A rental firm hires crop-spraying drones to farms and contractors by the day. Its units are loaded into vans by tired people, set down hard on stubble, and splashed with whatever is in the tank. The firm needs a six-rotor spraying drone that two people can unfold without tools or loose parts. A hirer must not be able to connect the batteries wrongly. The depot must be able to replace a damaged arm, complete, with hand tools.

The firm already owns chargers and battery packs. Each aircraft flies on two of these packs: 22.2 V, 17 Ah, 195 x 68 x 80 mm, 2.1 kg each.

The maker is a light-metal machine shop that also cuts sheet and tube. It has no equipment for laying up or curing composites. Any tool bought for a part has to pay for itself at this volume.

| Need | Target or limit |
|---|---|
| Yearly volume | 300 |
| Spray load | 15 litres, 15 kg |
| Flight that empties a full tank | 12 minutes |
| Spray rate | up to 3 l/min |
| Spray swath | at least 4 m |
| Take-off mass, full | at most 40 kg |
| Mass to lift, tank empty and packs out | at most 20 kg |
| Lift available at take-off mass | at least 1.7 times the weight |
| Stowed size | 850 x 850 mm on the floor, 950 mm high |
| Landing, full tank | 3 g on four feet |
| Hand knock on anything that hangs down | 30 N |
| Factory cost without packs | at most 4,000 euros |

The designer's answer:

**Weight, packs and rotors**

1. **Size for 36 kg.** The mass budget is 18 kg with packs, so 33 kg full. My estimate for metal tubes and moulded blades runs about 3 kg over that, so I size for 36 kg. Each rotor then hovers at 36 x 9.81 / 6 = 59 N. A 3 g landing puts 265 N on each leg.

2. **Packs in series.** A full hover takes an estimated 4,440 W. In parallel at 22.2 V that is 200 A; in series at 44.4 V it is 100 A, with lighter leads.

3. **762 mm propellers, 800 mm from the centre.** Neighbouring motors are also 800 mm apart, which leaves 38 mm between tips.
   - 610 mm propellers would raise the mean power from about 3.2 to 4.0 kW. Twelve minutes would take 800 Wh, and the packs hold 755 Wh.
   - 864 mm propellers need arms about 100 mm longer, which uses up the whole stowed height.

4. **Direct-drive motors.** Hover needs about 1.9 N m at 3,200 rpm, against 2.5 N m rated. Thrust rises with speed squared, so 4,500 rpm gives 1.98 times as much; I round that up to twice, 118 N a rotor. That takes 3.8 N m against a 5.5 N m peak.

**Getting 2.4 m of aircraft into a van**

5. **Arms fold down.** Folded up, they would stand over 1.1 m high. Folded flat along the hub, the motors would still be 488 mm from the centre, or 976 mm across. Plug-in arms get lost. Folded down, the arms reach 100 mm below the feet, so two people lift the aircraft to fold it. It then stands on ears that project past the motors.

6. **Thrust closes the hinge.** The M5 pivot sits 20 mm below the arm's axis, so lift presses the socket's flange against the fork. Full thrust gives 118 N x 0.561 m = 66 N m, or about 1.5 kN at the pivot. The latch carries only the arm's weight. With 1.5 kg at the rotor that is 8.3 N m, or 153 N at the latch's 54 mm lever. An over-centre lever pulls an estimated 280 N, and two set screws take up wear. In a 3 g landing the joint may open by about 0.06 mm and close again.

7. **Aluminium arm tubes, 40 x 1 mm, 7075-T6.** Where the tube leaves its socket, full thrust gives 118 N x 490 mm / 1,165 mm³ = 50 MPa. Carbon would save about 0.07 kg an arm. The mass limit doesn't need that, and the cost aim favours sawn stock.

8. **Folding blades.** Each blade turns on an 8 mm steel sleeve held at both ends, between hub and bridge. A 54 g blade pulls about 0.054 x 0.17 x 471² = 2.0 kN at 4,500 rpm.

**A hub that legs and arms both pull on**

9. **Two 3 mm plates, 50 mm apart.** Six forks and twelve posts join them. The legs bend the lower plate, so it is G10; the deck and walls are cheaper phenolic. Pockets lighten the lower plate to 1 mm where nothing is screwed to it.

10. **Bent legs, 18 x 2.5 mm.** The feet stand 133 mm outside the upper legs. At 3 g the moment is 35 N m, or 126 MPa at the bolt holes. 6061-T6 yields at about 276 MPa.

**Carrying and spreading 15 litres**

11. **Tank low and central.** It rests on foam-covered rails between the legs, and its outlet is in the lowest well. The filler stands 262 mm behind the centre, beyond the hub's 215 mm edge. Pins under the leg clamps stop the cradle from sliding down.

12. **Two spinning discs, 1,620 mm apart.** They hang under the side motors. A boom of nozzles would need another fold. Half the pump's 3.5 l/min at 10,000 rpm takes 0.029 kg/s x 1,047 rad/s x (0.026 m)² = 0.021 N m; the motors are rated at 0.026 N m. The rods fold inward first, because they would otherwise meet under the hub when the arms go down.

13. **Stiffer covers under the side motors.** A 30 N knock at a disc puts 10 N m into the cover that carries the rod. These two covers are 2 mm 6061-T6; the other four are 1.5 mm 5052.

**Power that is hard to plug in wrongly**

14. **Plugs.** Plus and minus differ in size and gender. A pack lead is 108 mm long, and the other pack's socket of the same colour is 116 mm away in a straight line. A pack that isn't strapped down can slide those 8 mm, so a glued yoke holds each pack's two plugs 22 mm apart, like one pair of sockets. From one pair to the other, red and black are at least 51 mm apart. A 250 A fuse links the packs.

15. **Cables and hoses.** Each arm's leads run inside its tube and have slack at the hinge. Grommets narrow the cable holes in the lower plate. The hinge forks are open underneath, where spray could rise into the hub. A rubber flap on the lower plate closes each fork to within 5.5 mm of the arm's flange, and stays clear of the arm as it folds. Some spray can still pass, so both circuit boards need a lacquer, which the model doesn't specify yet. A splash test has to prove flaps and lacquer. The ASA canopy, nylon parts, polyurethane hoses and EPDM rubber aren't shown to withstand whatever is in the tank: the firm has to list its sprays, and samples have to be soaked in them. The 8 mm spray hoses are tied outside the legs and arms, where a leak shows.

**Making 300 a year**

- Plates, walls and plug yokes: routed sheet, with tabs and slots and no tooling. Hinge flaps: cut from rubber sheet.
- Forks, sockets, latches, motor boxes and propeller hubs: milled 6061-T6. Corners are rounded for the cutter.
- Tubes: sawn and drilled in jigs. Legs are draw-bent at a 72 mm radius.
- Blades: two injection moulds, for 1,800 of each hand. They need edge lands and a cored root.
- Tee clamps: 4,800 halves from one moulded shape.
- Tank: rotomoulded HDPE. Canopy: vacuum-formed ASA. Both use simple tools.
- Motors, speed controllers, pump, disc motors, avionics and fittings: bought.

**Assembly and service**

1. Glue the hinge flaps to the lower plate, then fit forks, posts, leg sockets, boards and power sockets.
2. Build the arms complete, pin them, plug them in and set the latch screws.
3. Build legs, cradle, pump and tank aside, then bolt them on.
4. Lay the hoses, stand the walls, and close the deck.
5. Fit propellers, packs and canopy.

Two thumb screws free the canopy for a pack change. Each carries a nylon washer, which sinks into the deck and keeps the screw in the canopy. Under the battery plate, a 194 mm hatch reaches the arms' power plugs. The arms' cable ties and the spray board lie beyond the hatch, so changing an arm may mean lifting the deck.

**Check against the brief**

- Volume, 300: the processes suit it. That each mould pays for itself isn't shown: its price has to be set against making the part without it.
- 15 litres: not shown. As drawn it only just fits: on level ground it fills the tank to the spout's roof. Shrinkage in moulding could take it below that, so a moulded tank has to be measured, and enlarged if it falls short.
- 12 minutes: to be tested. The estimate uses 640 of 755 Wh.
- 3 l/min: the pump is rated at 3.5; flow through the hoses is to be tested.
- 4 m swath: to be tested.
- 40 kg take-off: met, at 33 kg budgeted and 36 kg allowed for.
- 20 kg lift: met, at 13.8 kg budgeted and about 17 kg at worst.
- Lift of 1.7 times the weight: 1.98 calculated at 36 kg; to be tested.
- Stowed size: met, at about 742 x 680 x 848 mm.
- 3 g landing: the legs hold by calculation. The lower plate is to be tested, especially when landing with drift.
- 30 N knock: to be tested on the rod covers, the camera, the nose aerial, the flow meter and the pump's inlet elbow.
- Two people to unfold it: open. Who holds the aircraft up while the arms are raised and latched has to be worked out and tried.
- No tools to unfold, no loose parts: met for arms, blades and rods, missed for the canopy. Its thumb screws stay in it, but fitting the packs does free the canopy itself. A cord must end that. Its length and fixing have to be worked out: it must let the canopy clear the packs, and keep a forgotten canopy out of the rotors, which pass 419 mm from the centre.
- Pack connection: met, by plug size, gender and yoke, once the firm's packs carry these plugs, leads and yokes. The firm has yet to be asked for that change, and its chargers would need leads to match. Two plugs held 22 mm apart can't go into different pairs, whose red and black sockets are 51 mm apart or more. Turned round, a yoke brings each plug to the wrong colour, where it doesn't fit. Either pack may use either pair.
- Arm replaced complete: met with hand tools, with the deck off if needed.
- 4,000 euros: not costed. Sheet, sawn tube, simple moulds and bought drives serve it. Quotes and machining times have to be added up before release.

Weak spots: nothing locks a folded arm, and the aircraft must be lifted to fold. If an arm slides out in the van, the aircraft drops on hands or feet: each hinge needs a catch that snaps in when folded. Until then, safe stowing is missed. A push of 50 N at the arm's end, 605 mm from the pivot, puts 30 N m into the hinge; a catch that bears this and opens by hand has to be worked out. There is no stop button; the pilot disarms by radio, then takes off the canopy and pulls a pack's two plugs by their yoke. The flight controller is set to stop the rotors by itself if the radio fails on the ground. Cutting the power from outside the canopy is missed. It takes an anti-spark link plug between the packs, tied to the hub, that bears the 285 A of full thrust. Its place, its seal against spray and the path of its heavy leads have to be worked out. Bending at the nylon blade roots needs a test at full thrust.

The model that follows doesn't have the hinge catches, the link plug, the canopy's cord or the boards' lacquer. I hold its release for these four and for the costing.

design.py (build123d, millimetres) builds the pieces and their assembly, and ends with product, the parts list, where each made piece names the folder of its shop programs. Part 1 of 4:

FILE: design.py
"""Agricultural spraying hexacopter, 15 litres, with folding arms and two spinning-disc atomisers."""
import functools
import math

from build123d import *


# ---- Airframe. The nose is toward +y; arm 1 points along +x, and the others follow anticlockwise.
ARM_Z, MOTOR_R, ARMS = 525, 800, 6
ARM_ANGLES = [360 / ARMS * k for k in range(ARMS)]
SIDE_ARMS, NOSE_ARMS = (0, 3), (1, 2)
PROP_ANGLES = (92, 152, 31, 89, 155, 23)
CLEAR = {2.5: 2.9, 3: 3.4, 4: 4.5, 5: 5.5}  # ISO 273 medium
SINK_D = 6.8  # takes an ISO 10642 M3 head
SLIP, LEAD_IN = 0.06, 0.3  # play and chamfer of turned sleeves and bushes

HUB_FLAT, DECK_CORNER, LOWER_CORNER, HUB_GAP, PLATE_T = 215, 229, 225, 50, 3
FLOOR_Z = ARM_Z - HUB_GAP / 2
UNDER_Z = FLOOR_Z - PLATE_T
DECK_Z = FLOOR_Z + HUB_GAP + PLATE_T
WALL_R, WALL_L, WALL_T, TAB_L, TAB_PITCH, TAB_H = 208, 178, 2, 22, 96, 2.8
LOWER_TAB_PITCH = 40  # keeps the lower plate's slots 13 from the screws of the legs
LAMP_SLOT, LAMP_BOOT = (27, -10), (4, 4.5, 4)
SPARE_PORT, SPARE_PORT_AT, PORT_LIP = (32, 9), (58, -16), 2.5  # in the right rear wall, shut by a rubber plug
POST_D, POST_THREAD, EDGE_POST_R, INNER_POST_R = 6, 9, 196, 108
HATCH_D = 194  # under the battery plate
FLOOR_SKIN = 1  # left over the pockets that lighten the lower plate between the arms
MAST_X, MAST_CABLE_HOLE = 186, (205, 36)
LEG_CABLE_HOLE, CAMERA_CABLE_HOLE, CABLE_HOLE_D, CABLE_GROMMET_BORE = (155, -117), (0, 157), 10, 5.5
BATTERY_PLATE_D, SPACER_H, PAD = 230, 4, (54, 150, 2)
PACK, PACK_X, PACK_STRAP_Y, PACK_STRAP_W, WEBBING_T = (68, 195, 80), 38, 45, 20, 1.2
PACK_Z = DECK_Z + SPACER_H + PLATE_T + PAD[2]
PACK_LEAD_Y, PACK_LEAD_RISE, PACK_LEAD_L = -62, 30, 108  # the leads arch aft from the top of the pack, so that each plug lifts out of its socket
CELLS, BALANCE_PITCH = 6, 2.5
FUSE_CENTRES, FUSE_BLADE, FUSE_BODY = 50.8, (68.6, 16, 1.5), (29, 19, 10.7)  # a MEGA fuse with M6 eyes links the packs
SOCKET_PITCH, SOCKET_Y, SOCKET_H, PLUG_H, CONTACT_D = 22, -138, 41, 24, 8
SOCKET_XS = [s * (FUSE_CENTRES + SOCKET_PITCH) / 2 + t * SOCKET_PITCH / 2 for s in (-1, 1) for t in (-1, 1)]
RED_SOCKET_D, RED_NOSE_D, BLACK_SOCKET_D = 16.5, 14, 13.5  # plus and minus differ in gender and size: a plug fits only its own colour's socket
SOCKET_COLLAR_D, SOCKET_FLOAT, SOCKET_KEY, SOCKET_TAIL = 20, 0.3, (15, 11), 10  # the collar is shut in between carrier and deck
YOKE_W, YOKE_BORE, YOKE_T, YOKE_Z = 21, 15, 10, 7  # holds a pack's two plugs at the pitch of one pair of sockets

# ---- Inside the hub
BOARD_LIFT, NYLON_POST_H = 5, 20
PDB_FLAT, PDB_T, PDB_HOLES, PDB_PLUG_OFFSET, PDB_TERMINAL = 70, 2, (76, 30), 9, (14, -54)
TERMINAL_ROWS, TERMINAL_PITCH, TERMINAL_HOLE, TERMINAL_H = 6, 2.54, 1.45, 10
SLACK_SIDES = (-1, 1, -1, 1, -1, 1)  # the side on which each arm's leads pass their standoff
TIE_MOUNT, TIE_MOUNT_R, HOSE_MOUNT = (12, 9, 7), 118, (190, 4)
TRAY, CONTROLLER, FOAM_T = (88, 58), (64, 50, 15), 2
TRAY_Z = FLOOR_Z + BOARD_LIFT + PDB_T + NYLON_POST_H
CARRIER, CARRIER_POSTS = (120, 40), (63, 30)
CARRIER_Z = FLOOR_Z + BOARD_LIFT + NYLON_POST_H
SOCKET_Z = CARRIER_Z + PLATE_T
SPRAY_BOARD, SPRAY_HOLES, BAY_R = (72, 48, 1.6), (64, 40), 158
POWER_UNIT, RECEIVER, LAMP = (62, 40, 18), (52, 36, 14), (26, 26, 8)
CAMERA, CAMERA_Y, CAMERA_DROP, BRACKET_T, BRACKET_W, BRACKET_HOLES = (36, 20, 36), 180, 29, 1.5, 16, 18
AERIAL_AT, AERIAL_HOLE, AERIAL_THREAD = (50, 188), 6.5, 9  # SMA bulkhead
TAIL_AERIAL_AT = (64, -116)  # under the canopy: it covers the side where the tank shades the nose aerial

# ---- Arm hinge. Origin: on the arm's axis, in the face where fork and socket meet
HINGE_R, HINGE_W, FORK_L, FORK_GAP, BRIDGE_L, BRIDGE_Z = 244, 48, 68, 32.2, 14, 13
FORK_SCREWS = [(x, y) for x in (-56, -40, -24) for y in (-20, 20)]
FORK_WINDOW, FORK_WINDOW_X, FORK_POCKET = (47, 36), -40.5, 5
FLAP_ROOT, FLAP_STEPS, FLAP_T = -38, ((-10.5, 32), (-5.5, 16)), 1.5  # tip and width: behind the socket's lugs, and between them
PIVOT, PIVOT_D, KNUCKLE_R, LUG_W = (-5, -20), 5, 5, 7.5
FLANGE_T, FLANGE_FOOT, EAR_W, EAR_TOP = 11, -33, 24, 41  # the flange's foot stops the folded arm
FLANGE_POCKETS, FLANGE_POCKET_H, FLANGE_POCKET_DEPTH = {26.5: 38, -27: 14}, 7.5, 9  # height: width, in the flange's back
SLEEVE_D, SLEEVE_END, TUBE_SEAT, SOCKET_BOLT_X, BOLT_GRIP = 45, 66, 3, 36, 44
CLAMP_XS, CLAMP_Z, CLAMP_W, KEEL_Z, SLIT = (24, 54), -27, 12, -23.2, 3.2
GROMMET_D, GROMMET_BORE, GROMMET_Z = 20, 9.5, -8.5  # the arm's XT60 plug passes the hole
LINK_PIN, LINK_SPAN, LINK_W, LINK_DEPTH, LATCH_PIN_D = (-7, 34), 28.5, 12, 9, 4
NOSE_AT, NOSE_R, LEVER_SLOT = (-9, 1.3), 3.5, 14  # the nose stands 1.3 past the line of the pins: going over centre stretches the latch 0.14
SEAT_R, SEAT_X, SHELF_END, RAMP_END, RAMP_ANGLE = 3.7, 12, 15, 22, 30  # a ramp under the lever leads the nose up into its seat
# The nose bears on two set screws, which take up play and wear. They are turned 0.1 past touching: link and pins (2800 N/mm) then pull
# 280 N shut and 660 N at dead centre, and the lever opens at 20 N. The stretch isn't drawn
DRAW_SCREW_D, DRAW_SCREW_L, DRAW_SCREW_Y = 5, 8, 9.5
LEVER_GAP = 0.7  # each side of the link, for the wave washers that keep the open lever from flapping
LEVER_PIN = (LINK_PIN[0] + LINK_SPAN, LINK_PIN[1])
SEAT_Z, NOSE_X = LEVER_PIN[1] + NOSE_AT[1], LEVER_PIN[0] + NOSE_AT[0] - NOSE_R
FOLD, LEVER_OPEN, LINK_OPEN, SIDE_LINK_OPEN = 90, 72, 120, 103

# ---- Arm and motor box. Origin: where the motor's axis meets the arm's
TUBE_D, TUBE_WALL, TUBE_PLAY = 40, 1, 0.1
BOX_X0, BOX_X1, BOX_TAPER_X, BOX_W, BOX_Z0, BOX_Z1, BOX_WALL, BOX_ROOF = -76, 44, -51, 54, -19, 24, 2, 3
BOX_END = 38  # the ears each side of this face reach past the motor's bell: the folded aircraft stands on them
COLLAR_X, COLLAR_AF, BOX_BOLT_X = -128, BOLT_GRIP, -84
COLLAR_SCREWS, COLLAR_LUG_H, COLLAR_LUG_Y = [(x, y) for x in (-122, -112) for y in (-26.5, 26.5)], 13, 31
COLLAR_SLIT_L, COLLAR_HOLES, COLLAR_HOLE_D, DRAIN_NOTCH_H = 34, (-116, -103, -90), 8, 7
VENTS, VENT_X, VENT_PITCH, VENT_W, VENT_H, VENT_Z = 12, -39, 5.6, 3.2, 26, 2
COVER_T, COVER_SCREWS = 1.5, [(39, -23), (39, 23), (-51, -22.5), (-51, 22.5)]
PHASE_HOLE_X, PHASE_HOLE_D, PASSAGE_D = 24, 18, 32
TUBE_X0 = HINGE_R + TUBE_SEAT
TUBE_L = MOTOR_R + BOX_X0 - TUBE_X0
TUBE_HOLES = (SOCKET_BOLT_X - TUBE_SEAT, MOTOR_R + BOX_BOLT_X - TUBE_X0)
ESC, ESC_X, MOTOR_SEAT_X = (56, 32, 16), -30, -26

# ---- Motor and propeller. Heights from the motor's foot
BELL_D, MOTOR_H, FOOT_PCD, SEAT_PCD, SPARE_PCD, PILOT_D, SHAFT_D = 84, 58, 40, 30, 23, 8, 12
BEARING_ZS = (4, 34)  # two 6901
HUB_D, HUB_T, BAR_W, BLADE_PIVOT, ROOT_D, ROOT_T, WASHER_T, BRIDGE_T = 40, 8, 20, 31, 24, 8, 1, 4
POST, BRIDGE_W = (24, 12), 13
# Each blade swings on a steel sleeve, which is let into hub and bridge and bolted tight; a wave washer gives the friction
BLADE_SLEEVE_D, BLADE_SLEEVE_SEAT, BLADE_BOLT_HOLE, BLADE_SPRING_GAP = 8, 2, 5.2, 0.7
BRIDGE_SEAT = HUB_T + ROOT_T + 2 * WASHER_T + BLADE_SPRING_GAP
PROP_R, BLADE_FOLD, PILOT_DEPTH = 381, 113, 7
BLADE_L = PROP_R - BLADE_PIVOT
BLADE_ROWS = [(0, 10, 20, 4.4, 3.4, 0, 0), (12, 10.5, 21, 4.4, 3.2, 0, 0), (26, 11.5, 24, 4.5, 2.6, 7, 0), (45, 13, 31, 4.5, 1.6, 17, -0.5),
              (68, 16, 46, 4.5, 1, 21, -1), (92, 19, 57, 4.5, 0.9, 20, -1), (120, 19, 55, 4.4, 0.9, 18, 0), (160, 18, 49, 4.1, 0.9, 15, 1.5),
              (210, 16, 41, 3.6, 0.9, 12, 3), (260, 14, 33, 3, 0.9, 10, 5), (305, 12, 26, 2.5, 0.9, 8, 6.5), (335, 9, 20, 2.1, 0.9, 7, 7.5),
              (BLADE_L, 3, 12, 1.5, 0.9, 7, 8)]

# ---- Canopy. Each facet: its outward direction in plan, distance from the centre at the deck, and lean from upright
CANOPY_T, CANOPY_H, SHOULDER_H, CANOPY_R, CANOPY_RIM, TONGUE = 1.3, 152, 106, 5, 4, (162, 426)
CANOPY_FACETS = [(0, 164, 18), (32, 153, 11.5), (90, 166, 4.5)]
SPINE_FACETS = [(0, 131, 29), (90, 220, 30)]
CHIN_H, CHIN_FACETS = 34, [(0, 72, 40), (90, 180, 16)]
KEEPER_D, KEEPER_BORE, KEEPER_T, KEEPER_SINK = 7, 2.8, 1, 1.1  # nylon washers that cling to the thumb screws under the canopy

# ---- Antenna masts
MAST_D, MAST_L, MAST_SEAT, MAST_FOOT, MAST_FOOT_W, MAST_FOOT_T, MAST_PCD = 4, 158, 16, 32, 8, 5, 24  # it sways at 24 Hz, under the rotors' 38 to 75
MAST_BASE = [(MAST_FOOT / 2, 0), (MAST_FOOT / 2, MAST_FOOT_T), (6.5, MAST_FOOT_T), (6.5, 24), (4, 36)]
PUCK_D = 56

# ---- Legs and cradle
LEG_D, LEG_WALL, LEG_X, LEG_Y, LEG_SPLAY, LEG_BEND, LEG_BEND_R, KNEE_Z = 18, 2.5, 138, 145, 36, 40, 72, 169
FOOT_R, FOOT_L, FOOT_SOLE, GRIP_D = 11, 12, 5, 17.5
LEG_TOP = UNDER_Z - 2
LEG_TANGENT = LEG_BEND_R * math.tan(math.radians(LEG_BEND / 2))
THIGH = LEG_TOP - KNEE_Z
SHIN = (KNEE_Z - FOOT_R) / math.cos(math.radians(LEG_BEND))
LEG_SOCKET_PCD, LEG_SOCKET_L, LEG_SOCKET_R, LEG_FLANGE_T, LEG_BOLT, LEG_BOLT_HOLE = 31, 36, 12, 5, 22, 4.2
LEG_SOCKET = [(19.5, 0), (19.5, LEG_FLANGE_T), (LEG_SOCKET_R, LEG_FLANGE_T), (LEG_SOCKET_R, LEG_SOCKET_L - 0.5), (LEG_SOCKET_R - 0.5, LEG_SOCKET_L)]
LEG_SOCKET_BORE = [(9.55, LEG_SOCKET_L), (9.05, LEG_SOCKET_L - 0.5), (9.05, UNDER_Z - LEG_TOP), (7, UNDER_Z - LEG_TOP), (7, 0)]
CRADLE_Z, CRADLE_WALL, RAIL_X, TUBE_STANDOFF = 276, 1, 95, 10
TEE_R, TEE_RUN, TEE_BRANCH, TEE_GAP, TEE_BOLTS, TEE_LUG_H = 11.5, 24, 30, 0.5, (21, -16), 4
STOP_PIN_D, STOP_PIN_L = 3, 22  # under each leg's tee, so that a hard landing can't slide the full tank down
STOP_PIN_Z = CRADLE_Z - (TEE_RUN + STOP_PIN_D) / 2
CROSS_L, RAIL_L = 2 * (LEG_X - TUBE_STANDOFF), 2 * (LEG_Y - TUBE_STANDOFF)
CUSHION_D, CUSHION_L = 40, 190

# ---- Tank. Origin: the middle of its underside
TANK_Z = CRADLE_Z + CUSHION_D / 2
TANK_W, TANK_L, TANK_H, TANK_WALL, TANK_R, TANK_BLEND = 254, 304, 192, 3, 15, 2
TANK_HALF = [(TANK_W / 2, 0), (TANK_W / 2, 128), (85, TANK_H)]
BULGE_L, BULGE_HALF = 246, [(157, 22), (157, 140), (126, 184)]
SPOUT_W, SPOUT_Y, SPOUT_TOP, SPOUT_CHIN, SPOUT_ROOT = 98, -262, 160, 112, 24  # 15 litres lie under the spout's roof; the room above stays air
NECK_D, NECK_TOP, MOUTH_D = 78, 186, 70
NECK_PITCH, NECK_TURNS, NECK_CREST, NECK_LAND, GASKET_SQUEEZE = 5, 2, 40.45, 0.8, 1
CAP_CREST, CAP_ROOT, CAP_GROOVE, CAP_BORE, CAP_RELIEF, CAP_LEAD_IN = 39.4, 40.85, 1.3, 81.8, 10, 1.6
THREAD_START = NECK_PITCH * NECK_TURNS + 8  # below the top of the neck
SUMP_TOP, SUMP_FLOOR, SUMP_DEPTH, DRAIN_D, DRAIN_L, DRAIN_BORE = (136, 220), (84, 150), 32, 50, 8, 22.5  # a flat well for the outlet
OUTLET_D, OUTLET_L, OUTLET_FLANGE, OUTLET_SEAL_T, OUTLET_SQUEEZE, OUTLET_NUT = 22, 20, 36, 3, 0.6, (30, 8)  # M22 x 1.5 bulkhead fitting
CAP_D, CAP_H, CAP_T, CAP_RIBS, CAP_CORE, GASKET_T, GASKET_SEAT = 88, 28, 2, 10, 77.4, 3, 1
VENT_SPIGOT_D, VENT_SPIGOT_L = 4.6, 5  # carries a duckbill valve, which lets air in and no liquid out
CAP_GROOVE_Z = GASKET_SQUEEZE - GASKET_T - THREAD_START - 2 * NECK_PITCH + 0.6  # screwed home, it bears on the underside of the neck's ridge
TANK_STRAP_X, TANK_STRAP_W, SEAM_Z, SEAM_W, SEAM_H = 73, 12, 104, 1.2, 0.3

# ---- Pump. Origin: on its shaft, in the face between motor and head
PUMP_AT, PUMP_D, PUMP_MOTOR_L, PUMP_HEAD_L, PUMP_PORT_X, PUMP_TIE_Y = (-44, -LEG_Y, 221), 56, 73, 50, 34, 32
PUMP_FEET = [(x, y) for x in (-59, -14) for y in (-34, 34)]
PUMP_CLAMP, PUMP_CLAMP_XS, PUMP_CLAMP_BOLT, PUMP_PLATE_T = (34, 14.5, 6), (-17, 8), 13, 4
PUMP_CAP_H = 10.5  # all screw heads of the cradle stay 6.8 or more under the tank, whose cushions give 5.5 at most
PUMP_PLATE_Z = CRADLE_Z - TEE_GAP - PUMP_CLAMP[1] - PUMP_PLATE_T
SUCTION_HOSE, SPRAY_HOSE, FITTING_L = (12, 8), (8, 5), 24
COLLET_ROOT = [(5.5, 0), (5.5, -3), (6.5, -3), (6.5, -5), (2.5, -5)]
HOSE_TEE_AT = (-10, -LEG_Y - 26, PUMP_PLATE_Z + PUMP_PLATE_T + 8)

# ---- Drop rods and atomisers. Profiles are (radius, height); heights count from the top of the motor plate
ROD_X, ROD_PIVOT_Z, ROD_D, ROD_WALL, ROD_FOLD = 10, -52, 16, 1, 90
ROD_KNUCKLE, ROD_KNUCKLE_L, ROD_SEAT, ROD_CHEEK, ROD_BOLT, WIRE_WAY = (20, 22), 32, 12, 4, 11, 7
ROD_COVER_T = 2  # the side boxes' covers carry the rods, and the hand that swings them to their stops
ROD_BRACKET_H, ROD_BRACKET_SCREW, ROD_BRACKET_L = BOX_Z0 - ROD_COVER_T - ROD_PIVOT_Z, 10, 16
# The pivot screws are tightened on bushes. Two DIN 2093 A14 disc springs, each squeezed 0.2, draw the knuckle to one cheek with 700 N
ROD_BUSH_D, ROD_BUSH_BORE, ROD_BUSH_HEAD, DISC_SPRING_D, DISC_SPRING_T, DISC_SPRING_H, DISC_SPRING_SET = 7, 4.1, 3.5, 14, 0.8, 1.1, 0.2
ROD_CHEEK_Y = ROD_KNUCKLE[1] / 2 + 0.1 + ROD_CHEEK
ROD_BUSH_L = ROD_CHEEK_Y - ROD_KNUCKLE[1] / 2 + 2 * (DISC_SPRING_H - DISC_SPRING_SET)
ATOMISER_DROP, STEM_H, STEM_SEAT = 273, 86, 56
ROD_L = ATOMISER_DROP - STEM_SEAT - ROD_SEAT
HOUSING = [(24, 0), (24, 21), (10, 42), (10, STEM_H - 1), (9, STEM_H)]
HOUSING_BORE = [(8.05, STEM_H), (8.05, STEM_SEAT), (6, STEM_SEAT), (6, 36), (10.5, 36), (22.1, 19.5), (22.1, 0)]
MOTOR_PLATE = [(29, -6), (29, -3), (24, 0), (22, 0), (22, 8.5), (21.5, 9)]
MOTOR_PLATE_BORE = [(14.1, 9), (14.1, -2), (4, -2), (4, -6)]
DISC = [(13.5, -32), (26, -10), (26, -8)]
DISC_HEX, DISC_GROOVES, GROOVE_D, GROOVE_DEPTH, TOOTH_H = 5, 48, 2, 0.35, 1.4  # each groove leads its share of the liquid to a notch in the rim
DISC_BORE = [(25, -8), (13, -29), (DISC_HEX / 2 - 0.05, -29), (DISC_HEX / 2 - 0.05, -32)]
FEED_X, FEED_SEAT, FEED_BORE, FEED_HOLE, FEED_Z0, FEED_L = -17.7, 5, 3, 6.1, -13, 61
FEED_SPIGOT = [(2.25, 0), (2.51, 0.6), (2.51, 22), (3.5, 22)]  # its collar is shut in between plate and housing
VALVE_THREAD, VALVE_SEAT, VALVE_L = 6, 6, 30  # a valve as slim as the hose shuts each atomiser, and its orifice shares the flow evenly
FEED_STEM = [(2.3, FEED_L), (VALVE_THREAD / 2, FEED_L - 0.7), (VALVE_THREAD / 2, 33.3), (3.5, 33.3)]
HOUSING_SCREW_Z, DISC_MOTOR_PCD, DISC_MOTOR_L, WIRE_BUSH_L = 4.5, 19, 26, 5

BASE = (Align.CENTER, Align.CENTER, Align.MIN)
HANG = (Align.CENTER, Align.CENTER, Align.MAX)


def polar(r, angle):
    return r * math.cos(math.radians(angle)), r * math.sin(math.radians(angle))


def grid(size):
    return [(x * size[0] / 2, y * size[1] / 2) for x in (-1, 1) for y in (-1, 1)]


def bolt_circle(pcd, start=45):
    return [polar(pcd / 2, start + 90 * k) for k in range(4)]


def both_sides(half):
    return [*half, *[(-x, y) for x, y in reversed(half)]]


def plan(places):
    return [(p.position.X, p.position.Y) for p in places]


def outline(points):
    """A face through the points, whichever way round they run."""
    turn = sum(a[0] * b[1] - a[1] * b[0] for a, b in zip(points, [*points[1:], points[0]]))
    return Face(Wire.make_polygon(points if turn > 0 else points[::-1]))


CORNERS = [Rot(0, 0, a) for a in ARM_ANGLES]
BAYS = [Rot(0, 0, a - 60) for a in ARM_ANGLES]  # their y points at the wall after each arm
RECEIVER_BAY, NOSE_BAY, POWER_BAY, SPRAY_BAY, TAIL_BAY, SPARE_BAY = BAYS
LEG_PLACES = [Pos(x * LEG_X, y * LEG_Y) * Rot(0, 0, y * (90 - x * (90 - LEG_SPLAY))) for y in (-1, 1) for x in (-1, 1)]
FORK_HOLES = plan(c * Pos(HINGE_R + x, y) for c in CORNERS for x, y in FORK_SCREWS)
EDGE_POSTS = plan(b * Pos(0, EDGE_POST_R) for b in (RECEIVER_BAY, POWER_BAY, SPRAY_BAY, SPARE_BAY))
CANOPY_POSTS = [(0, -EDGE_POST_R), (0, EDGE_POST_R)]
INNER_POSTS = [polar(INNER_POST_R, a) for a in ARM_ANGLES]
LEG_HOLES = plan(p * Pos(*h) for p in LEG_PLACES for h in bolt_circle(LEG_SOCKET_PCD))
MAST_HOLES = [(s * MAST_X + x, y) for s in (1, -1) for x, y in bolt_circle(MAST_PCD, 0)]
CARRIER_HOLES = [(x, SOCKET_Y + y) for x, y in grid(CARRIER_POSTS)]
SPRAY_POSTS = plan(SPRAY_BAY * Pos(x, BAY_R + y) for x, y in grid(SPRAY_HOLES))
CAMERA_HOLES = [(s * BRACKET_HOLES / 2, CAMERA_Y) for s in (-1, 1)]


# ================================================================ Plain shapes
def turned(profile):
    with BuildPart() as part:
        with BuildSketch(Plane.XZ):
            add(outline(profile))
        revolve(axis=Axis.Z)
    return part.part


def ring(outside, bore, length):
    with BuildPart() as part:
        with BuildSketch():
            Circle(outside / 2)
            Circle(bore / 2, mode=Mode.SUBTRACT)
        extrude(amount=length)
    return part.part


def drilled_tube(d, wall, length, stations, hole):
    """A tube along z, drilled across along y."""
    with BuildPart() as part:
        add(ring(d, d - 2 * wall, length))
        with BuildSketch(Plane.XZ):
            with Locations(*[(0, z) for z in stations]):
                Circle(hole / 2)
        extrude(amount=d, both=True, mode=Mode.SUBTRACT)
    return part.part


def slab(size, corner, edge=0):
    with BuildPart() as part:
        with BuildSketch():
            RectangleRounded(size[0], size[1], corner)
        extrude(amount=size[2])
        if edge:
            chamfer(part.edges().group_by(Axis.Z)[-1], edge)
    return part.part


# ================================================================ Hub
def hub_plate(corner, tab_pitch):
    with BuildPart() as part:
        with BuildSketch() as sketch:
            RegularPolygon(HUB_FLAT, ARMS, major_radius=False)
            RegularPolygon(corner, ARMS, major_radius=False, rotation=30, mode=Mode.INTERSECT)
            fillet(sketch.vertices(), 6)
            with Locations(*[b * Pos(s * tab_pitch / 2, WALL_R) for b in BAYS for s in (-1, 1)]):
                SlotCenterToCenter(TAB_L, WALL_T + 0.2, mode=Mode.SUBTRACT)
        extrude(amount=PLATE_T)
    return part.part


def make_deck():
    with BuildPart() as part:
        add(hub_plate(DECK_CORNER, TAB_PITCH))
        with BuildSketch():
            Circle(HATCH_D / 2)
            for xs, d in ((SOCKET_XS[::2], RED_SOCKET_D), (SOCKET_XS[1::2], BLACK_SOCKET_D)):
                with Locations(*[(x, SOCKET_Y) for x in xs]):
                    Circle(d / 2 + 0.25)
            with GridLocations(FUSE_CENTRES + SOCKET_PITCH, 0, 2, 1):
                with Locations(*both_sides([(SOCKET_PITCH + 2, SOCKET_Y)])):
                    Circle(1.5)
            with Locations(*both_sides([MAST_CABLE_HOLE])):
                Circle(CABLE_HOLE_D / 2)
            with Locations(TAIL_AERIAL_AT):
                Circle(AERIAL_HOLE / 2)
            with Locations(*INNER_POSTS, *CANOPY_POSTS, *MAST_HOLES):
                Circle(CLEAR[3] / 2)
        extrude(amount=PLATE_T, mode=Mode.SUBTRACT)
        with Locations(*[(x, y, PLATE_T) for x, y in CANOPY_POSTS]):
            CounterBoreHole(CLEAR[3] / 2, KEEPER_D / 2 + 0.2, KEEPER_SINK)
        with Locations(*[(x, y, PLATE_T) for x, y in FORK_HOLES + EDGE_POSTS]):
            CounterSinkHole(CLEAR[3] / 2, SINK_D / 2, counter_sink_angle=90)
    return part.part


def make_lower_plate():
    with BuildPart() as part:
        add(hub_plate(LOWER_CORNER, LOWER_TAB_PITCH))
        with BuildSketch():
            with Locations(*FORK_HOLES, *EDGE_POSTS, *CANOPY_POSTS, *INNER_POSTS, *LEG_HOLES, *grid(PDB_HOLES), *CARRIER_HOLES, *SPRAY_POSTS, *CAMERA_HOLES):
                Circle(CLEAR[3] / 2)
            with Locations(*both_sides([LEG_CABLE_HOLE]), CAMERA_CABLE_HOLE):
                Circle(CABLE_HOLE_D / 2)
            with Locations(AERIAL_AT):
                Circle(AERIAL_HOLE / 2)
        extrude(amount=PLATE_T, mode=Mode.SUBTRACT)
        with BuildSketch():
            Circle(30)
            with Locations(*[b * Pos(0, 92) for b in BAYS]):
                RectangleRounded(54, 52, 12)
            with Locations(*[b * Pos(0, 149) for b in (RECEIVER_BAY, POWER_BAY, SPARE_BAY)]):
                RectangleRounded(96, 42, 12)
            with Locations(*[b * Pos(0, 149) for b in (SPRAY_BAY, TAIL_BAY)]):
                RectangleRounded(44, 42, 12)
        extrude(amount=PLATE_T - FLOOR_SKIN, mode=Mode.SUBTRACT)
    return part.part


def make_hub_wall():
    with BuildPart() as part:
        with BuildSketch():
            Rectangle(WALL_L, HUB_GAP - 0.2)
            for edge, pitch in ((1, TAB_PITCH), (-1, LOWER_TAB_PITCH)):
                with Locations(*both_sides([(pitch / 2, edge * HUB_GAP / 2)])):
                    Rectangle(TAB_L, 2 * TAB_H)
                    with Locations(*both_sides([(TAB_L / 2 + 1.1, edge)])):
                        Circle(1.7, mode=Mode.SUBTRACT)  # cutter reliefs
        extrude(amount=WALL_T)
    return part.part


def make_lamp_wall():
    with BuildPart() as part:
        add(make_hub_wall())
        with BuildSketch():
            with Locations(LAMP_SLOT):
                RectangleRounded(20, 12, 3)
        extrude(amount=WALL_T, mode=Mode.SUBTRACT)
    return part.part


def make_standoff():
    with BuildPart() as part:
        Cylinder(POST_D / 2, HUB_GAP, align=BASE)
        with Locations(Pos(0, 0, HUB_GAP), Rot(180, 0, 0)):
            Hole(1.5, POST_THREAD)
            Hole(1.25, POST_THREAD + 2)
    return part.part


def make_plate_spacer():
    return ring(POST_D, CLEAR[3], SPACER_H)


def make_port_wall():
    with BuildPart() as part:
        add(make_hub_wall())
        with BuildSketch():
            with Locations(SPARE_PORT_AT):
                SlotOverall(*SPARE_PORT)
        extrude(amount=WALL_T, mode=Mode.SUBTRACT)
    return part.part


def make_port_plug():
    """Origin: in the outer face of the wall."""
    length, height = SPARE_PORT
    with BuildPart() as part:
        with BuildSketch():
            SlotOverall(length + 0.3, height + 0.3)
        extrude(amount=-WALL_T)
        with BuildSketch():
            SlotOverall(length + 2 * PORT_LIP, height + 2 * PORT_LIP)
            SlotOverall(length - 2, height - 2, mode=Mode.SUBTRACT)
        extrude(amount=1.5)
        fillet(part.edges().group_by(Axis.Z)[-1], 1)
    return part.part


def make_battery_plate():
    with BuildPart() as part:
        with BuildSketch():
            Circle(BATTERY_PLATE_D / 2)
            with GridLocations(2 * PACK_X + PACK[0] + 4, 2 * PACK_STRAP_Y, 2, 2):
                RectangleRounded(4, PACK_STRAP_W + 4, 1.8, mode=Mode.SUBTRACT)
            with GridLocations(0, 2 * PACK_STRAP_Y, 1, 2):
                RectangleRounded(2 * PACK_X - PACK[0], PACK_STRAP_W + 4, 1.8, mode=Mode.SUBTRACT)
        extrude(amount=PLATE_T)
        with Locations(*[(x, y, PLATE_T) for x, y in INNER_POSTS]):
            CounterSinkHole(CLEAR[3] / 2, SINK_D / 2, counter_sink_angle=90)
    return part.part


def make_grip_pad():
    return slab(PAD, 3)


def make_distribution_board():
    with BuildPart() as part:
        with BuildSketch():
            RegularPolygon(PDB_FLAT, ARMS, major_radius=False, rotation=30)
            with PolarLocations(PDB_FLAT, 3, 30):
                Rectangle(30, 80, align=(Align.MIN, Align.CENTER), mode=Mode.SUBTRACT)
        extrude(amount=PDB_T)
        with Locations(*grid(PDB_HOLES)):
            Hole(1.6)
        with Locations(*both_sides([PDB_TERMINAL])):
            with GridLocations(TERMINAL_PITCH, TERMINAL_PITCH, TERMINAL_ROWS, TERMINAL_ROWS):
                Hole(TERMINAL_HOLE / 2)
    return part.part


def make_spray_board():
    with BuildPart() as part:
        Box(*SPRAY_BOARD, align=BASE)
        with Locations(*grid(SPRAY_HOLES)):
            Hole(1.6)
    return part.part


def make_controller_tray():
    with BuildPart() as part:
        add(slab((*TRAY, PLATE_T), 6))
        with Locations(*grid(PDB_HOLES)):
            Hole(CLEAR[3] / 2)
    return part.part


def make_damping_pad():
    return slab((CONTROLLER[0] - 4, CONTROLLER[1] - 4, FOAM_T), 3)


def make_socket_carrier():
    with BuildPart() as part:
        with BuildSketch():
            RectangleRounded(*CARRIER, 8)
            with Locations(*[(x, 0) for x in SOCKET_XS]):
                SlotOverall(SOCKET_KEY[0] + 0.2, SOCKET_KEY[1] + 0.2, mode=Mode.SUBTRACT)
            with Locations(*grid(CARRIER_POSTS)):
                Circle(CLEAR[3] / 2, mode=Mode.SUBTRACT)
        extrude(amount=PLATE_T)
    return part.part


def make_plug_yoke():
    with BuildPart() as part:
        with BuildSketch():
            SlotCenterToCenter(SOCKET_PITCH, YOKE_W)
            with Locations((-SOCKET_PITCH / 2, 0), (SOCKET_PITCH / 2, 0)):
                Circle(YOKE_BORE / 2, mode=Mode.SUBTRACT)
        extrude(amount=YOKE_T)
    return part.part


def make_camera_bracket():
    inside, depth = CAMERA[0], CAMERA_DROP + 7
    with BuildPart() as part:
        with BuildSketch(Plane.XZ) as section:
            Rectangle(inside + 2 * BRACKET_T, depth, align=(Align.CENTER, Align.MAX))
            fillet(section.vertices().group_by(Axis.Y)[-1], 2 * BRACKET_T)
            with Locations((0, -BRACKET_T)):
                RectangleRounded(inside, 2 * depth, BRACKET_T, align=(Align.CENTER, Align.MAX), mode=Mode.SUBTRACT)
        extrude(amount=BRACKET_W / 2, both=True)
        with GridLocations(BRACKET_HOLES, 0, 2, 1):
            Hole(CLEAR[3] / 2)
        with Locations(Pos(0, 0, -CAMERA_DROP) * Rot(0, 90, 0)):
            Hole(CLEAR[3] / 2)
    return part.part


# ================================================================ Canopy and masts
def faceted(facets, height, inset):
    """A block cut by leaning facets, each mirrored into the four quarters."""
    with BuildPart() as part:
        with Locations((0, 0, height - inset)):
            Box(600, 600, height - inset + 10, align=HANG)
        for angle, reach, lean in facets:
            for a in sorted({angle, 180 - angle, 180 + angle, -angle % 360}):
                normal = Vector(*polar(math.cos(math.radians(lean)), a), math.sin(math.radians(lean)))
                split(bisect_by=Plane(Vector(*polar(reach, a)) - normal * inset, z_dir=normal), keep=Keep.BOTTOM)
    return part.part


@functools.cache
def canopy_body(inset):
    with BuildPart() as part:
        add(faceted(CANOPY_FACETS, SHOULDER_H, inset))
        add(faceted(CANOPY_FACETS + SPINE_FACETS, CANOPY_H, inset))
        fillet([e for e in part.edges() if e.center().Z > -9], CANOPY_R - inset / 1.5)
        with BuildPart() as chin:
            add(faceted(CHIN_FACETS, CHIN_H, inset))
            fillet([e for e in chin.edges() if e.center().Z > -9], CANOPY_R - inset)
    return part.part


def make_canopy():
    with BuildPart() as part:
        add(canopy_body(0))
        with BuildSketch() as flange:
            add(canopy_foot())
            Rectangle(*TONGUE)
            fillet(flange.vertices(), 7)
        extrude(amount=CANOPY_T)
        add(canopy_body(CANOPY_T), mode=Mode.SUBTRACT)
        split(bisect_by=Plane.XY, keep=Keep.TOP)
        with Locations(*CANOPY_POSTS):
            Hole(2)
    return part.part


def canopy_foot():
    with BuildPart() as part:
        add(faceted(CANOPY_FACETS, SHOULDER_H, -CANOPY_RIM))
        split(bisect_by=Plane.XY, keep=Keep.BOTTOM)
    return part.faces().sort_by(Axis.Z)[-1]


def make_mast_base():
    top = MAST_BASE[-1][1]
    with BuildPart() as part:
        add(turned([(0, 0), *MAST_BASE, (0, top)]))
        with BuildSketch():
            with GridLocations(MAST_FOOT + MAST_FOOT_W, MAST_FOOT + MAST_FOOT_W, 2, 2):
                RectangleRounded(MAST_FOOT, MAST_FOOT, 5)
        extrude(amount=MAST_FOOT_T, mode=Mode.SUBTRACT)
        with Locations(*bolt_circle(MAST_PCD, 0)):
            Hole(1.5)
        with Locations((0, 0, top)):
            Hole(MAST_D / 2 + 0.05, top - MAST_SEAT)
    return part.part


def make_mast():
    with BuildPart() as part:
        Cylinder(MAST_D / 2, MAST_L, align=BASE)
    return part.part


# ================================================================ Arm hinge
def make_hinge_fork():
    with BuildPart() as part:
        with BuildSketch(Plane.XZ) as side:
            Rectangle(FORK_L, HUB_GAP, align=(Align.MAX, Align.CENTER))
            fillet(side.vertices().group_by(Axis.X)[-1].sort_by(Axis.Y)[0], KNUCKLE_R + 0.5)
            with Locations((FORK_WINDOW_X, 0)):
                RectangleRounded(*FORK_WINDOW, 4.5, mode=Mode.SUBTRACT)
        extrude(amount=HINGE_W / 2, both=True)
        with BuildSketch(Plane.XZ):  # ears of the latch link
            with Locations(LINK_PIN):
                Circle(KNUCKLE_R)
                Rectangle(2 * KNUCKLE_R, LINK_PIN[1] - HUB_GAP / 2, align=(Align.CENTER, Align.MAX))
        extrude(amount=EAR_W / 2, both=True)
        with Locations((LINK_PIN[0], 0, HUB_GAP / 2)):
            Box(20, LINK_W + 0.2, 20, align=BASE, mode=Mode.SUBTRACT)
        with BuildSketch():  # room between the cheeks
            with Locations((-BRIDGE_L, 0)):
                RectangleRounded(2 * FORK_L, FORK_GAP, 7.5, align=(Align.MAX, Align.CENTER))
        extrude(amount=HUB_GAP, both=True, mode=Mode.SUBTRACT)
        with Locations((0, 0, BRIDGE_Z)):
            Box(FORK_L, FORK_GAP, HUB_GAP, align=HANG, mode=Mode.SUBTRACT)
        with BuildSketch(Plane.XZ.offset(HINGE_W / 2), Plane.XZ.offset(-HINGE_W / 2)):
            with Locations((-8.5, 4)):
                RectangleRounded(8, 28, 3.2)
        extrude(amount=FORK_POCKET, both=True, mode=Mode.SUBTRACT)
        with BuildSketch(Plane.XZ):
            with Locations(PIVOT):
                Circle(PIVOT_D / 2 + 0.05)
            with Locations(LINK_PIN):
                Circle(LATCH_PIN_D / 2 + 0.05)
        extrude(amount=HINGE_W, both=True, mode=Mode.SUBTRACT)
        with Locations(*FORK_SCREWS):
            Hole(1.5)
    return part.part


def make_hinge_flap():
    """It closes the fork from below, clear of the folding arm. Origin: under the hinge's, on the lower plate."""
    with BuildPart() as part:
        with BuildSketch():
            for tip, width in FLAP_STEPS:
                with Locations((tip, 0)):
                    Rectangle(tip - FLAP_ROOT, width, align=(Align.MAX, Align.CENTER))
        extrude(amount=FLAP_T)
    return part.part


def make_arm_socket():
    shelf = SEAT_Z - SEAT_R
    with BuildPart() as part:
        with BuildSketch(Plane.YZ.offset(FLANGE_T)) as sleeve:
            Circle(SLEEVE_D / 2)
            Rectangle(CLAMP_W, 40, align=(Align.CENTER, Align.MAX))
            fillet([v for v in sleeve.vertices() if -30 < v.Y < -10], 7.5)
            with Locations((0, KEEL_Z)):
                Rectangle(SLEEVE_D, 40, align=(Align.CENTER, Align.MAX), mode=Mode.SUBTRACT)
        extrude(amount=SLEEVE_END - FLANGE_T)
        with BuildSketch(Plane.XZ) as lugs:  # clamp lugs
            with Locations((FLANGE_T, KEEL_Z)):
                Rectangle(SLEEVE_END - FLANGE_T, 2, align=Align.MIN)
            with Locations(*[(x, CLAMP_Z) for x in CLAMP_XS]):
                Circle(4)
                Rectangle(8, 5, align=(Align.CENTER, Align.MIN))
            fillet([v for v in lugs.vertices() if abs(v.Y - KEEL_Z) < 0.01 and FLANGE_T + 1 < v.X < SLEEVE_END - 1], 3.2)
        extrude(amount=CLAMP_W / 2, both=True)
        with BuildSketch(Plane.YZ) as flange:
            add(outline(both_sides([(HINGE_W / 2, FLANGE_FOOT), (HINGE_W / 2, HUB_GAP / 2 + 2), (EAR_W / 2 + 1, EAR_TOP)])))
            fillet(flange.vertices(), 3)
        extrude(amount=FLANGE_T)
        with BuildSketch(Plane.YZ.offset(FLANGE_T)) as saddle:
            Circle(SLEEVE_D / 2)
            Rectangle(EAR_W, shelf + 1, align=(Align.CENTER, Align.MIN))
            fillet([v for v in saddle.vertices() if 1 < v.Y < SLEEVE_D / 2], 7.5)
        extrude(amount=RAMP_END - FLANGE_T)
        with BuildSketch(Plane.XZ):  # ramp, shelf and the seat of the lever's nose, under a lip
            foot = shelf - (RAMP_END - SHELF_END) * math.tan(math.radians(RAMP_ANGLE))
            add(outline([(SEAT_X, shelf), (SHELF_END, shelf), (RAMP_END, foot), (RAMP_END, SEAT_Z), (SEAT_X, SEAT_Z)]))
            with Locations((SEAT_X, SEAT_Z)):
                Circle(SEAT_R)
            add(outline([(0, EAR_TOP - 2), (2, EAR_TOP), (0, EAR_TOP)]))
        extrude(amount=HINGE_W, both=True, mode=Mode.SUBTRACT)
        lug_y = (FORK_GAP - 0.2 - LUG_W) / 2
        with BuildSketch(Plane.XZ.offset(lug_y), Plane.XZ.offset(-lug_y)):
            with Locations(PIVOT):
                Circle(KNUCKLE_R)
                Rectangle(-PIVOT[0], 2 * KNUCKLE_R, align=(Align.MIN, Align.CENTER))
                Circle(PIVOT_D / 2 + 0.05, mode=Mode.SUBTRACT)
        extrude(amount=LUG_W / 2, both=True)
        with Locations(Plane.YZ.offset(SLEEVE_END)):
            CounterSinkHole((TUBE_D + TUBE_PLAY) / 2, (TUBE_D + TUBE_PLAY) / 2 + 0.5, SLEEVE_END - TUBE_SEAT, 90)
        with BuildSketch(Plane.YZ):
            with Locations((0, GROMMET_Z)):
                Circle(GROMMET_D / 2)
        extrude(amount=TUBE_SEAT, mode=Mode.SUBTRACT)
        with BuildSketch(Plane.YZ):
            for z, width in FLANGE_POCKETS.items():
                with Locations((0, z)):
                    SlotOverall(width, FLANGE_POCKET_H)
        extrude(amount=FLANGE_POCKET_DEPTH, mode=Mode.SUBTRACT)
        with Locations(*[Plane((0, side * DRAW_SCREW_Y, SEAT_Z), z_dir=(-1, 0, 0)) for side in (1, -1)]):
            Hole(DRAW_SCREW_D / 2, FLANGE_T)
        with BuildSketch():
            SlotCenterPoint((SLEEVE_END, 0), (FLANGE_T + 5, 0), SLIT)
        extrude(amount=-40, mode=Mode.SUBTRACT)
        for side in (1, -1):
            with Locations(Plane((SOCKET_BOLT_X, side * SLEEVE_D / 2, 0), z_dir=(0, side, 0))):
                CounterBoreHole(2.1, 5, (SLEEVE_D - BOLT_GRIP) / 2, 6)
        with Locations(*[Plane((x, -CLAMP_W / 2, CLAMP_Z), z_dir=(0, -1, 0)) for x in CLAMP_XS]):
            CounterBoreHole(1.5, CLEAR[3] / 2, CLAMP_W / 2, CLAMP_W)
    return part.part


def make_latch_link():
    with BuildPart() as part:
        with BuildSketch(Plane.XZ):
            with Locations((LINK_SPAN / 2, 0)):
                Circle((LINK_SPAN + LINK_DEPTH) / 2)
                Circle((LINK_SPAN - LINK_DEPTH) / 2, mode=Mode.SUBTRACT)
                Rectangle(2 * LINK_SPAN, LINK_SPAN, align=(Align.CENTER, Align.MAX), mode=Mode.SUBTRACT)
            with Locations((0, 0), (LINK_SPAN, 0)):
                Circle(LINK_DEPTH / 2)
                Circle(LATCH_PIN_D / 2 + 0.05, mode=Mode.SUBTRACT)
        extrude(amount=LINK_W / 2, both=True)
    return part.part


def make_latch_lever():
    heel, back, chin = SLEEVE_D / 2 - LEVER_PIN[1], NOSE_AT[1] + NOSE_R, NOSE_AT[1] - NOSE_R
    with BuildPart() as part:
        with BuildSketch(Plane.XZ) as side:
            add(outline([(NOSE_AT[0], chin), (-6, chin), (10, heel), (21, heel), (28, -1), (39, 4), (39, 7), (29, 7), (21, back), (NOSE_AT[0], back)]))
            fillet([v for v in side.vertices() if NOSE_AT[0] < v.X < 39], 5)
            fillet(side.vertices().group_by(Axis.X)[-1], 1)
            with Locations(NOSE_AT):
                Circle(NOSE_R)
            Circle(LATCH_PIN_D / 2 + 0.05, mode=Mode.SUBTRACT)
        extrude(amount=EAR_W / 2, both=True)
        with BuildSketch():
            with Locations((LEVER_SLOT, 0)):
                Rectangle(40, LINK_W + 2 * LEVER_GAP, align=(Align.MAX, Align.CENTER))
        extrude(amount=20, both=True, mode=Mode.SUBTRACT)
    return part.part


# ================================================================ Arm and motor box
def make_arm_tube():
    return drilled_tube(TUBE_D, TUBE_WALL, TUBE_L, TUBE_HOLES, CLEAR[4])


def box_plan(start):
    with BuildSketch() as sketch:
        half = [(start, COLLAR_AF / 2), (BOX_TAPER_X, BOX_W / 2), (BOX_X1, BOX_W / 2)]
        add(outline([*half, *[(x, -y) for x, y in reversed(half)]]))
        fillet(sketch.vertices().group_by(Axis.X)[-1], 4)
        with Locations((BOX_END, 0)):
            RectangleRounded(20, 38, 6.5, align=(Align.MIN, Align.CENTER), mode=Mode.SUBTRACT)
    return sketch.sketch


def make_motor_box():
    flat = COLLAR_AF / 2
    with BuildPart() as part:
        extrude(Plane.XY.offset(BOX_Z0) * box_plan(BOX_X0), BOX_Z1 - BOX_Z0)
        with BuildSketch(Plane.YZ.offset(COLLAR_X)):
            RegularPolygon(flat, 8, major_radius=False, rotation=22.5)
        extrude(amount=BOX_X0 - COLLAR_X)
        with BuildSketch() as lugs:
            with Locations((COLLAR_X, 0)):
                Rectangle(22, 2 * COLLAR_LUG_Y, align=(Align.MIN, Align.CENTER))
                Rectangle(40, COLLAR_AF, align=(Align.MIN, Align.CENTER))
            fillet([v for v in lugs.vertices().group_by(Axis.X)[1] if abs(v.Y) < flat + 1], 6.5)
        extrude(amount=COLLAR_LUG_H / 2, both=True)
        with BuildSketch(Plane.XY.offset(BOX_Z0)) as room:  # for the speed controller
            with Locations((BOX_END - BOX_WALL, 0)):
                RectangleRounded(82, BOX_W - 2 * BOX_WALL, 6.5, align=(Align.MAX, Align.CENTER))
            with Locations((BOX_X0 + BOX_WALL, 0)):
                RectangleRounded(46, 39.5, 6.5, align=(Align.MIN, Align.CENTER))
                RectangleRounded(22, 43, 6.5, align=(Align.MIN, Align.CENTER))
        extrude(amount=BOX_Z1 - BOX_Z0 - BOX_ROOF, mode=Mode.SUBTRACT)
        with BuildPart(mode=Mode.SUBTRACT):  # the roof is thinner inboard of the motor's seat
            extrude(room.sketch, BOX_Z1 - BOX_Z0 - BOX_WALL)
            with BuildSketch(Plane.XY.offset(BOX_Z0)):
                with Locations((MOTOR_SEAT_X, 0)):
                    RectangleRounded(-BOX_X0, BOX_W - 2 * BOX_WALL, 6.5, align=(Align.MAX, Align.CENTER))
            extrude(amount=BOX_Z1 - BOX_Z0, mode=Mode.INTERSECT)
        with Locations(Plane((COLLAR_X, 0, 0), z_dir=(-1, 0, 0))):
            CounterSinkHole((TUBE_D + TUBE_PLAY) / 2, (TUBE_D + TUBE_PLAY) / 2 + 0.5, BOX_X0 - COLLAR_X, 90)
            Hole(PASSAGE_D / 2, BOX_X0 - COLLAR_X + 6)
        with BuildSketch(Plane.XZ):  # vents and collar slit
            with Locations(*[(VENT_X + k * VENT_PITCH, VENT_Z) for k in range(VENTS)]):
                SlotOverall(VENT_H, VENT_W, rotation=90)
            with Locations((COLLAR_X, 0)):
                SlotOverall(2 * COLLAR_SLIT_L, SLIT)
        extrude(amount=BOX_W, both=True, mode=Mode.SUBTRACT)
        with Locations(*[Plane((BOX_BOLT_X, side * flat, 0), z_dir=(0, side, 0)) for side in (1, -1)]):
            Hole(2.1, 6)
        with Locations((BOX_END - 1, -4, BOX_Z0), (BOX_END - 1, 4, BOX_Z0)):  # drains
            Box(8, VENT_W, DRAIN_NOTCH_H, align=BASE, mode=Mode.SUBTRACT)
        with Locations(*[(x, 0, flat) for x in COLLAR_HOLES]):
            Hole(COLLAR_HOLE_D / 2, 6)
        with Locations(*[(x, y, BOX_Z1) for x, y in bolt_circle(FOOT_PCD)]):
            Hole(CLEAR[4] / 2, BOX_ROOF)
        with Locations((PHASE_HOLE_X, 0, BOX_Z1)):
            Hole(PHASE_HOLE_D / 2, BOX_ROOF)
        with Locations(*[(x, y, COLLAR_LUG_H / 2) for x, y in COLLAR_SCREWS]):
            CounterBoreHole(1.5, CLEAR[3] / 2, COLLAR_LUG_H / 2, COLLAR_LUG_H)
        with Locations(*[Pos(x, y, BOX_Z0) * Rot(180, 0, 0) for x, y in COVER_SCREWS]):
            Hole(1.5, 8)
            Hole(1.25, 10)
    return part.part


def make_box_cover(thickness=COVER_T):
    with BuildPart() as part:
        extrude(box_plan(BOX_X0 + 0.5), thickness)
        with Locations(*COVER_SCREWS):
            Hole(CLEAR[3] / 2)
    return part.part


def make_rod_cover():
    with BuildPart() as part:
        add(make_box_cover(ROD_COVER_T))
        with Locations((ROD_X, -ROD_BRACKET_SCREW), (ROD_X, ROD_BRACKET_SCREW)):
            Hole(CLEAR[3] / 2)
        with Locations((ROD_X, 0)):
            Hole(WIRE_WAY / 2)
    return part.part


# ================================================================ Propeller
def make_propeller_hub():
    with BuildPart() as part:
        with BuildSketch() as sketch:
            Circle(HUB_D / 2)
            SlotCenterToCenter(2 * BLADE_PIVOT, BAR_W)
            fillet([v for v in sketch.vertices() if abs(v.X) < HUB_D / 2], 7)
        extrude(amount=HUB_T)
        with BuildSketch():
            SlotOverall(*POST)
        extrude(amount=BRIDGE_SEAT)
        with Locations(*bolt_circle(SEAT_PCD)):
            Hole(CLEAR[4] / 2)
        with Locations(*[(s * BLADE_PIVOT, 0, HUB_T) for s in (-1, 1)]):
            CounterBoreHole(BLADE_BOLT_HOLE / 2, BLADE_SLEEVE_D / 2, BLADE_SLEEVE_SEAT)
        Hole(2)
        with Locations(Rot(180, 0, 0)):
            Hole(PILOT_D / 2 + 0.05, PILOT_DEPTH)
    return part.part


def make_propeller_bridge():
    with BuildPart() as part:
        with BuildSketch() as sketch:
            Rectangle(2 * BLADE_PIVOT, BRIDGE_W)
            with GridLocations(2 * BLADE_PIVOT, 0, 2, 1):
                Circle(BAR_W / 2)
            fillet([v for v in sketch.vertices() if abs(v.X) < BLADE_PIVOT], 7)
            with GridLocations(BLADE_PIVOT - 1, 0, 2, 1):
                SlotOverall(15, 6.4, mode=Mode.SUBTRACT)
        extrude(amount=BRIDGE_T)
        with Locations(*[Pos(s * BLADE_PIVOT, 0) * Rot(180, 0, 0) for s in (-1, 1)]):
            CounterBoreHole(BLADE_BOLT_HOLE / 2, BLADE_SLEEVE_D / 2, BLADE_SLEEVE_SEAT)
        Hole(CLEAR[4] / 2)
    return part.part


def make_blade_sleeve():
    with BuildPart() as part:
        Cylinder((BLADE_SLEEVE_D - SLIP) / 2, BRIDGE_SEAT - HUB_T + 2 * BLADE_SLEEVE_SEAT, align=BASE)
        chamfer(part.edges(), LEAD_IN)
        Hole(BLADE_BOLT_HOLE / 2)
    return part.part

def aerofoil(x, lead, chord, thick, land, pitch, rise):
    """The blade's section at one station: a full back, a nearly flat face, and a land at each edge."""
    shape = ((0, 0), (0.06, 0.5), (0.16, 0.85), (0.32, 1), (0.55, 0.84), (0.8, 0.43), (1, 0))
    place = Pos(x, lead - chord / 2, rise) * Rot(pitch, 0, 0)
    back, face = ([(place * Pos(0, chord * (0.5 - u), way * (land / 2 + share * (thick - land) * h))).position for u, h in shape]
                  for way, share in ((1, 0.85 - 0.5 * land / thick), (-1, 0.15 + 0.5 * land / thick)))
    steps = [u for u, _ in shape]
    return Face(Wire([Edge.make_spline(back, parameters=steps), Edge.make_line(back[-1], face[-1]),
                      Edge.make_spline(face, parameters=steps), Edge.make_line(face[0], back[0])]))


@functools.cache
def make_blade_ccw():
    with BuildPart() as part:
        loft([aerofoil(*row) for row in BLADE_ROWS])
        add(turned([(0, -ROOT_T / 2), (ROOT_D / 2 - 0.1, -ROOT_T / 2), (ROOT_D / 2, 0), (ROOT_D / 2 - 0.1, ROOT_T / 2), (0, ROOT_T / 2)]))
        for side in (1, -1):  # the eye is cored from both faces
            add(turned([(r, side * z) for r, z in ((6.6, ROOT_T / 2), (6.9, 1.7), (8.9, 1.7), (9.2, ROOT_T / 2))]), mode=Mode.SUBTRACT)
        split(bisect_by=Plane.YZ.offset(0.4 - ROOT_D / 2))  # flat for the gate
        Hole(BLADE_SLEEVE_D / 2 + 0.1)
    return part.part


def make_blade_cw():
    with BuildPart() as part:
        mirror(make_blade_ccw(), Plane.XZ)
    return part.part


# ================================================================ Legs and cradle
def make_leg_socket():
    with BuildPart() as part:
        add(turned(LEG_SOCKET + LEG_SOCKET_BORE))
        with Locations(*bolt_circle(LEG_SOCKET_PCD)):
            Hole(1.5)
        with Locations(Pos(0, 0, LEG_BOLT) * Rot(0, 90, 0)):
            Hole(LEG_BOLT_HOLE / 2)
    return part.part


def make_leg():
    out, down = polar(1, 90 - LEG_BEND)
    with BuildPart() as part:
        with BuildLine(Plane.XZ):
            FilletPolyline((0, 0), (0, -THIGH), (SHIN * out, -THIGH - SHIN * down), radius=LEG_BEND_R)
        with BuildSketch():
            Circle(LEG_D / 2)
            Circle(LEG_D / 2 - LEG_WALL, mode=Mode.SUBTRACT)
        sweep()
        with Locations(Pos(0, 0, UNDER_Z - LEG_BOLT - LEG_TOP) * Rot(0, 90, 0)):
            Hole(LEG_BOLT_HOLE / 2, LEG_D)
        with Locations(Pos(0, 0, STOP_PIN_Z - LEG_TOP) * Rot(90, 0, 0)):
            Hole(STOP_PIN_D / 2, LEG_D)
    return part.part


def make_foot():
    with BuildPart() as part:
        with BuildSketch(Plane.XZ):
            Circle(FOOT_R)
            Rectangle(2 * FOOT_R, FOOT_L, align=(Align.CENTER, Align.MIN))
            Rectangle(GRIP_D, FOOT_L, align=(Align.CENTER, Align.MIN), mode=Mode.SUBTRACT)
            Circle(FOOT_R - FOOT_SOLE, mode=Mode.SUBTRACT)
            split(bisect_by=Plane.YZ)
        revolve(axis=Axis.Z)
    return part.part


def make_cross_tube():
    return drilled_tube(LEG_D, CRADLE_WALL, CROSS_L, (TEE_BOLTS[0] - TUBE_STANDOFF, CROSS_L - TEE_BOLTS[0] + TUBE_STANDOFF), CLEAR[3])


def make_rail_tube():
    return drilled_tube(LEG_D, CRADLE_WALL, RAIL_L, (TEE_BOLTS[0] - TUBE_STANDOFF, RAIL_L - TEE_BOLTS[0] + TUBE_STANDOFF), CLEAR[3])


def tee_tubes():
    """The two tubes that a tee clamp holds: one runs through along y, the other ends in it along x."""
    with BuildPart() as part:
        Cylinder(LEG_D / 2, TEE_RUN + 10, rotation=(90, 0, 0))
        with BuildSketch(Plane.YZ):
            Circle(LEG_D / 2)
        extrude(amount=TEE_BRANCH + 5)
    return part.part


def tee_pin(height):
    return turned([(0, 0), (CLEAR[3] / 2 + height / 50, 0), (CLEAR[3] / 2, height), (0, height)])


def make_tee_half():
    with BuildPart() as part:
        Cylinder(TEE_R, TEE_RUN + 2, rotation=(90, 0, 0))
        with BuildSketch(Plane.YZ):
            Circle(TEE_R - 0.3)
        extrude(amount=TEE_BRANCH + 1)
        with Locations((TEE_BOLTS[0], 0)):
            Cone(4.4, 4, TEE_R, align=BASE)
        with BuildSketch():
            with Locations((TEE_BOLTS[1] + 3, 0)):
                RectangleRounded(14, 14, 3)
        extrude(amount=TEE_LUG_H, taper=2)
        with BuildSketch(Plane.XY.offset(TEE_GAP)):
            Rectangle(2 * TEE_BRANCH, TEE_RUN)
        extrude(amount=TEE_R + 1, taper=2, mode=Mode.INTERSECT)
        add(tee_tubes(), mode=Mode.SUBTRACT)
        for x, height in zip(TEE_BOLTS, (TEE_R, TEE_LUG_H)):
            add(Pos(x, 0) * tee_pin(height), mode=Mode.SUBTRACT)
    return part.part


def make_tank_cushion():
    return ring(CUSHION_D, GRIP_D, CUSHION_L)


def pump_clamp_half(height):
    with BuildPart() as part:
        with BuildSketch(Plane.YZ) as side:
            with Locations((0, TEE_GAP)):
                Rectangle(PUMP_CLAMP[0], height, align=(Align.CENTER, Align.MIN))
            chamfer(side.vertices().group_by(Axis.Y)[-1], 1)
            Circle(LEG_D / 2, mode=Mode.SUBTRACT)
        extrude(amount=PUMP_CLAMP[2] / 2, both=True)
        with GridLocations(0, 2 * PUMP_CLAMP_BOLT, 1, 2):
            Hole(CLEAR[3] / 2)
    return part.part


def make_pump_clamp():
    return pump_clamp_half(PUMP_CLAMP[1])


def make_pump_clamp_cap():
    return pump_clamp_half(PUMP_CAP_H)


def make_pump_plate():
    with BuildPart() as part:
        with BuildSketch() as sketch:
            add(outline([(-66, -41), (44, -41), (44, -6), (16, 20), (-7, 41), (-66, 41)]))
            fillet(sketch.vertices(), 5)
            with Locations((-40, 0)):
                RectangleRounded(36, 56, 6, mode=Mode.SUBTRACT)
        extrude(amount=PUMP_PLATE_T)
        with Locations(*PUMP_FEET):
            Hole(2)
        with Locations(*[(x, s * PUMP_CLAMP_BOLT) for x in PUMP_CLAMP_XS for s in (-1, 1)], (HOSE_TEE_AT[0] - PUMP_AT[0] - 10, HOSE_TEE_AT[1] - PUMP_AT[1] - 10)):
            Hole(1.5)
    return part.part


# ================================================================ Tank
def tank_block(half, length, inset):
    with BuildPart() as part:
        with BuildSketch(Plane.XZ):
            add(outline(both_sides(half)))
            if inset:
                offset(amount=-inset, kind=Kind.INTERSECTION)
        extrude(amount=length / 2 - inset, both=True)
        fillet(part.edges(), TANK_R - inset)
    return part.part


def tank_spout(inset):
    front, root = SPOUT_Y - SPOUT_W / 2, -TANK_L / 2 + 30
    with BuildPart() as part:
        with BuildSketch() as top:
            with Locations((0, root)):
                Rectangle(SPOUT_W - 2 * inset, root - front - inset, align=(Align.CENTER, Align.MAX))
            fillet(top.vertices().group_by(Axis.Y)[0], 36 - inset)
        extrude(amount=SPOUT_TOP - inset)
        underside = Plane((0, front, SPOUT_CHIN), z_dir=(0, SPOUT_CHIN - SPOUT_ROOT, -TANK_L / 2 - front))
        split(bisect_by=underside.offset(inset), keep=Keep.TOP)
        fillet([e for f in part.faces() if abs(f.normal_at().Z) > 0.5 for e in f.edges() if e.center().Y < root - 1], 6 - inset)
    return part.part
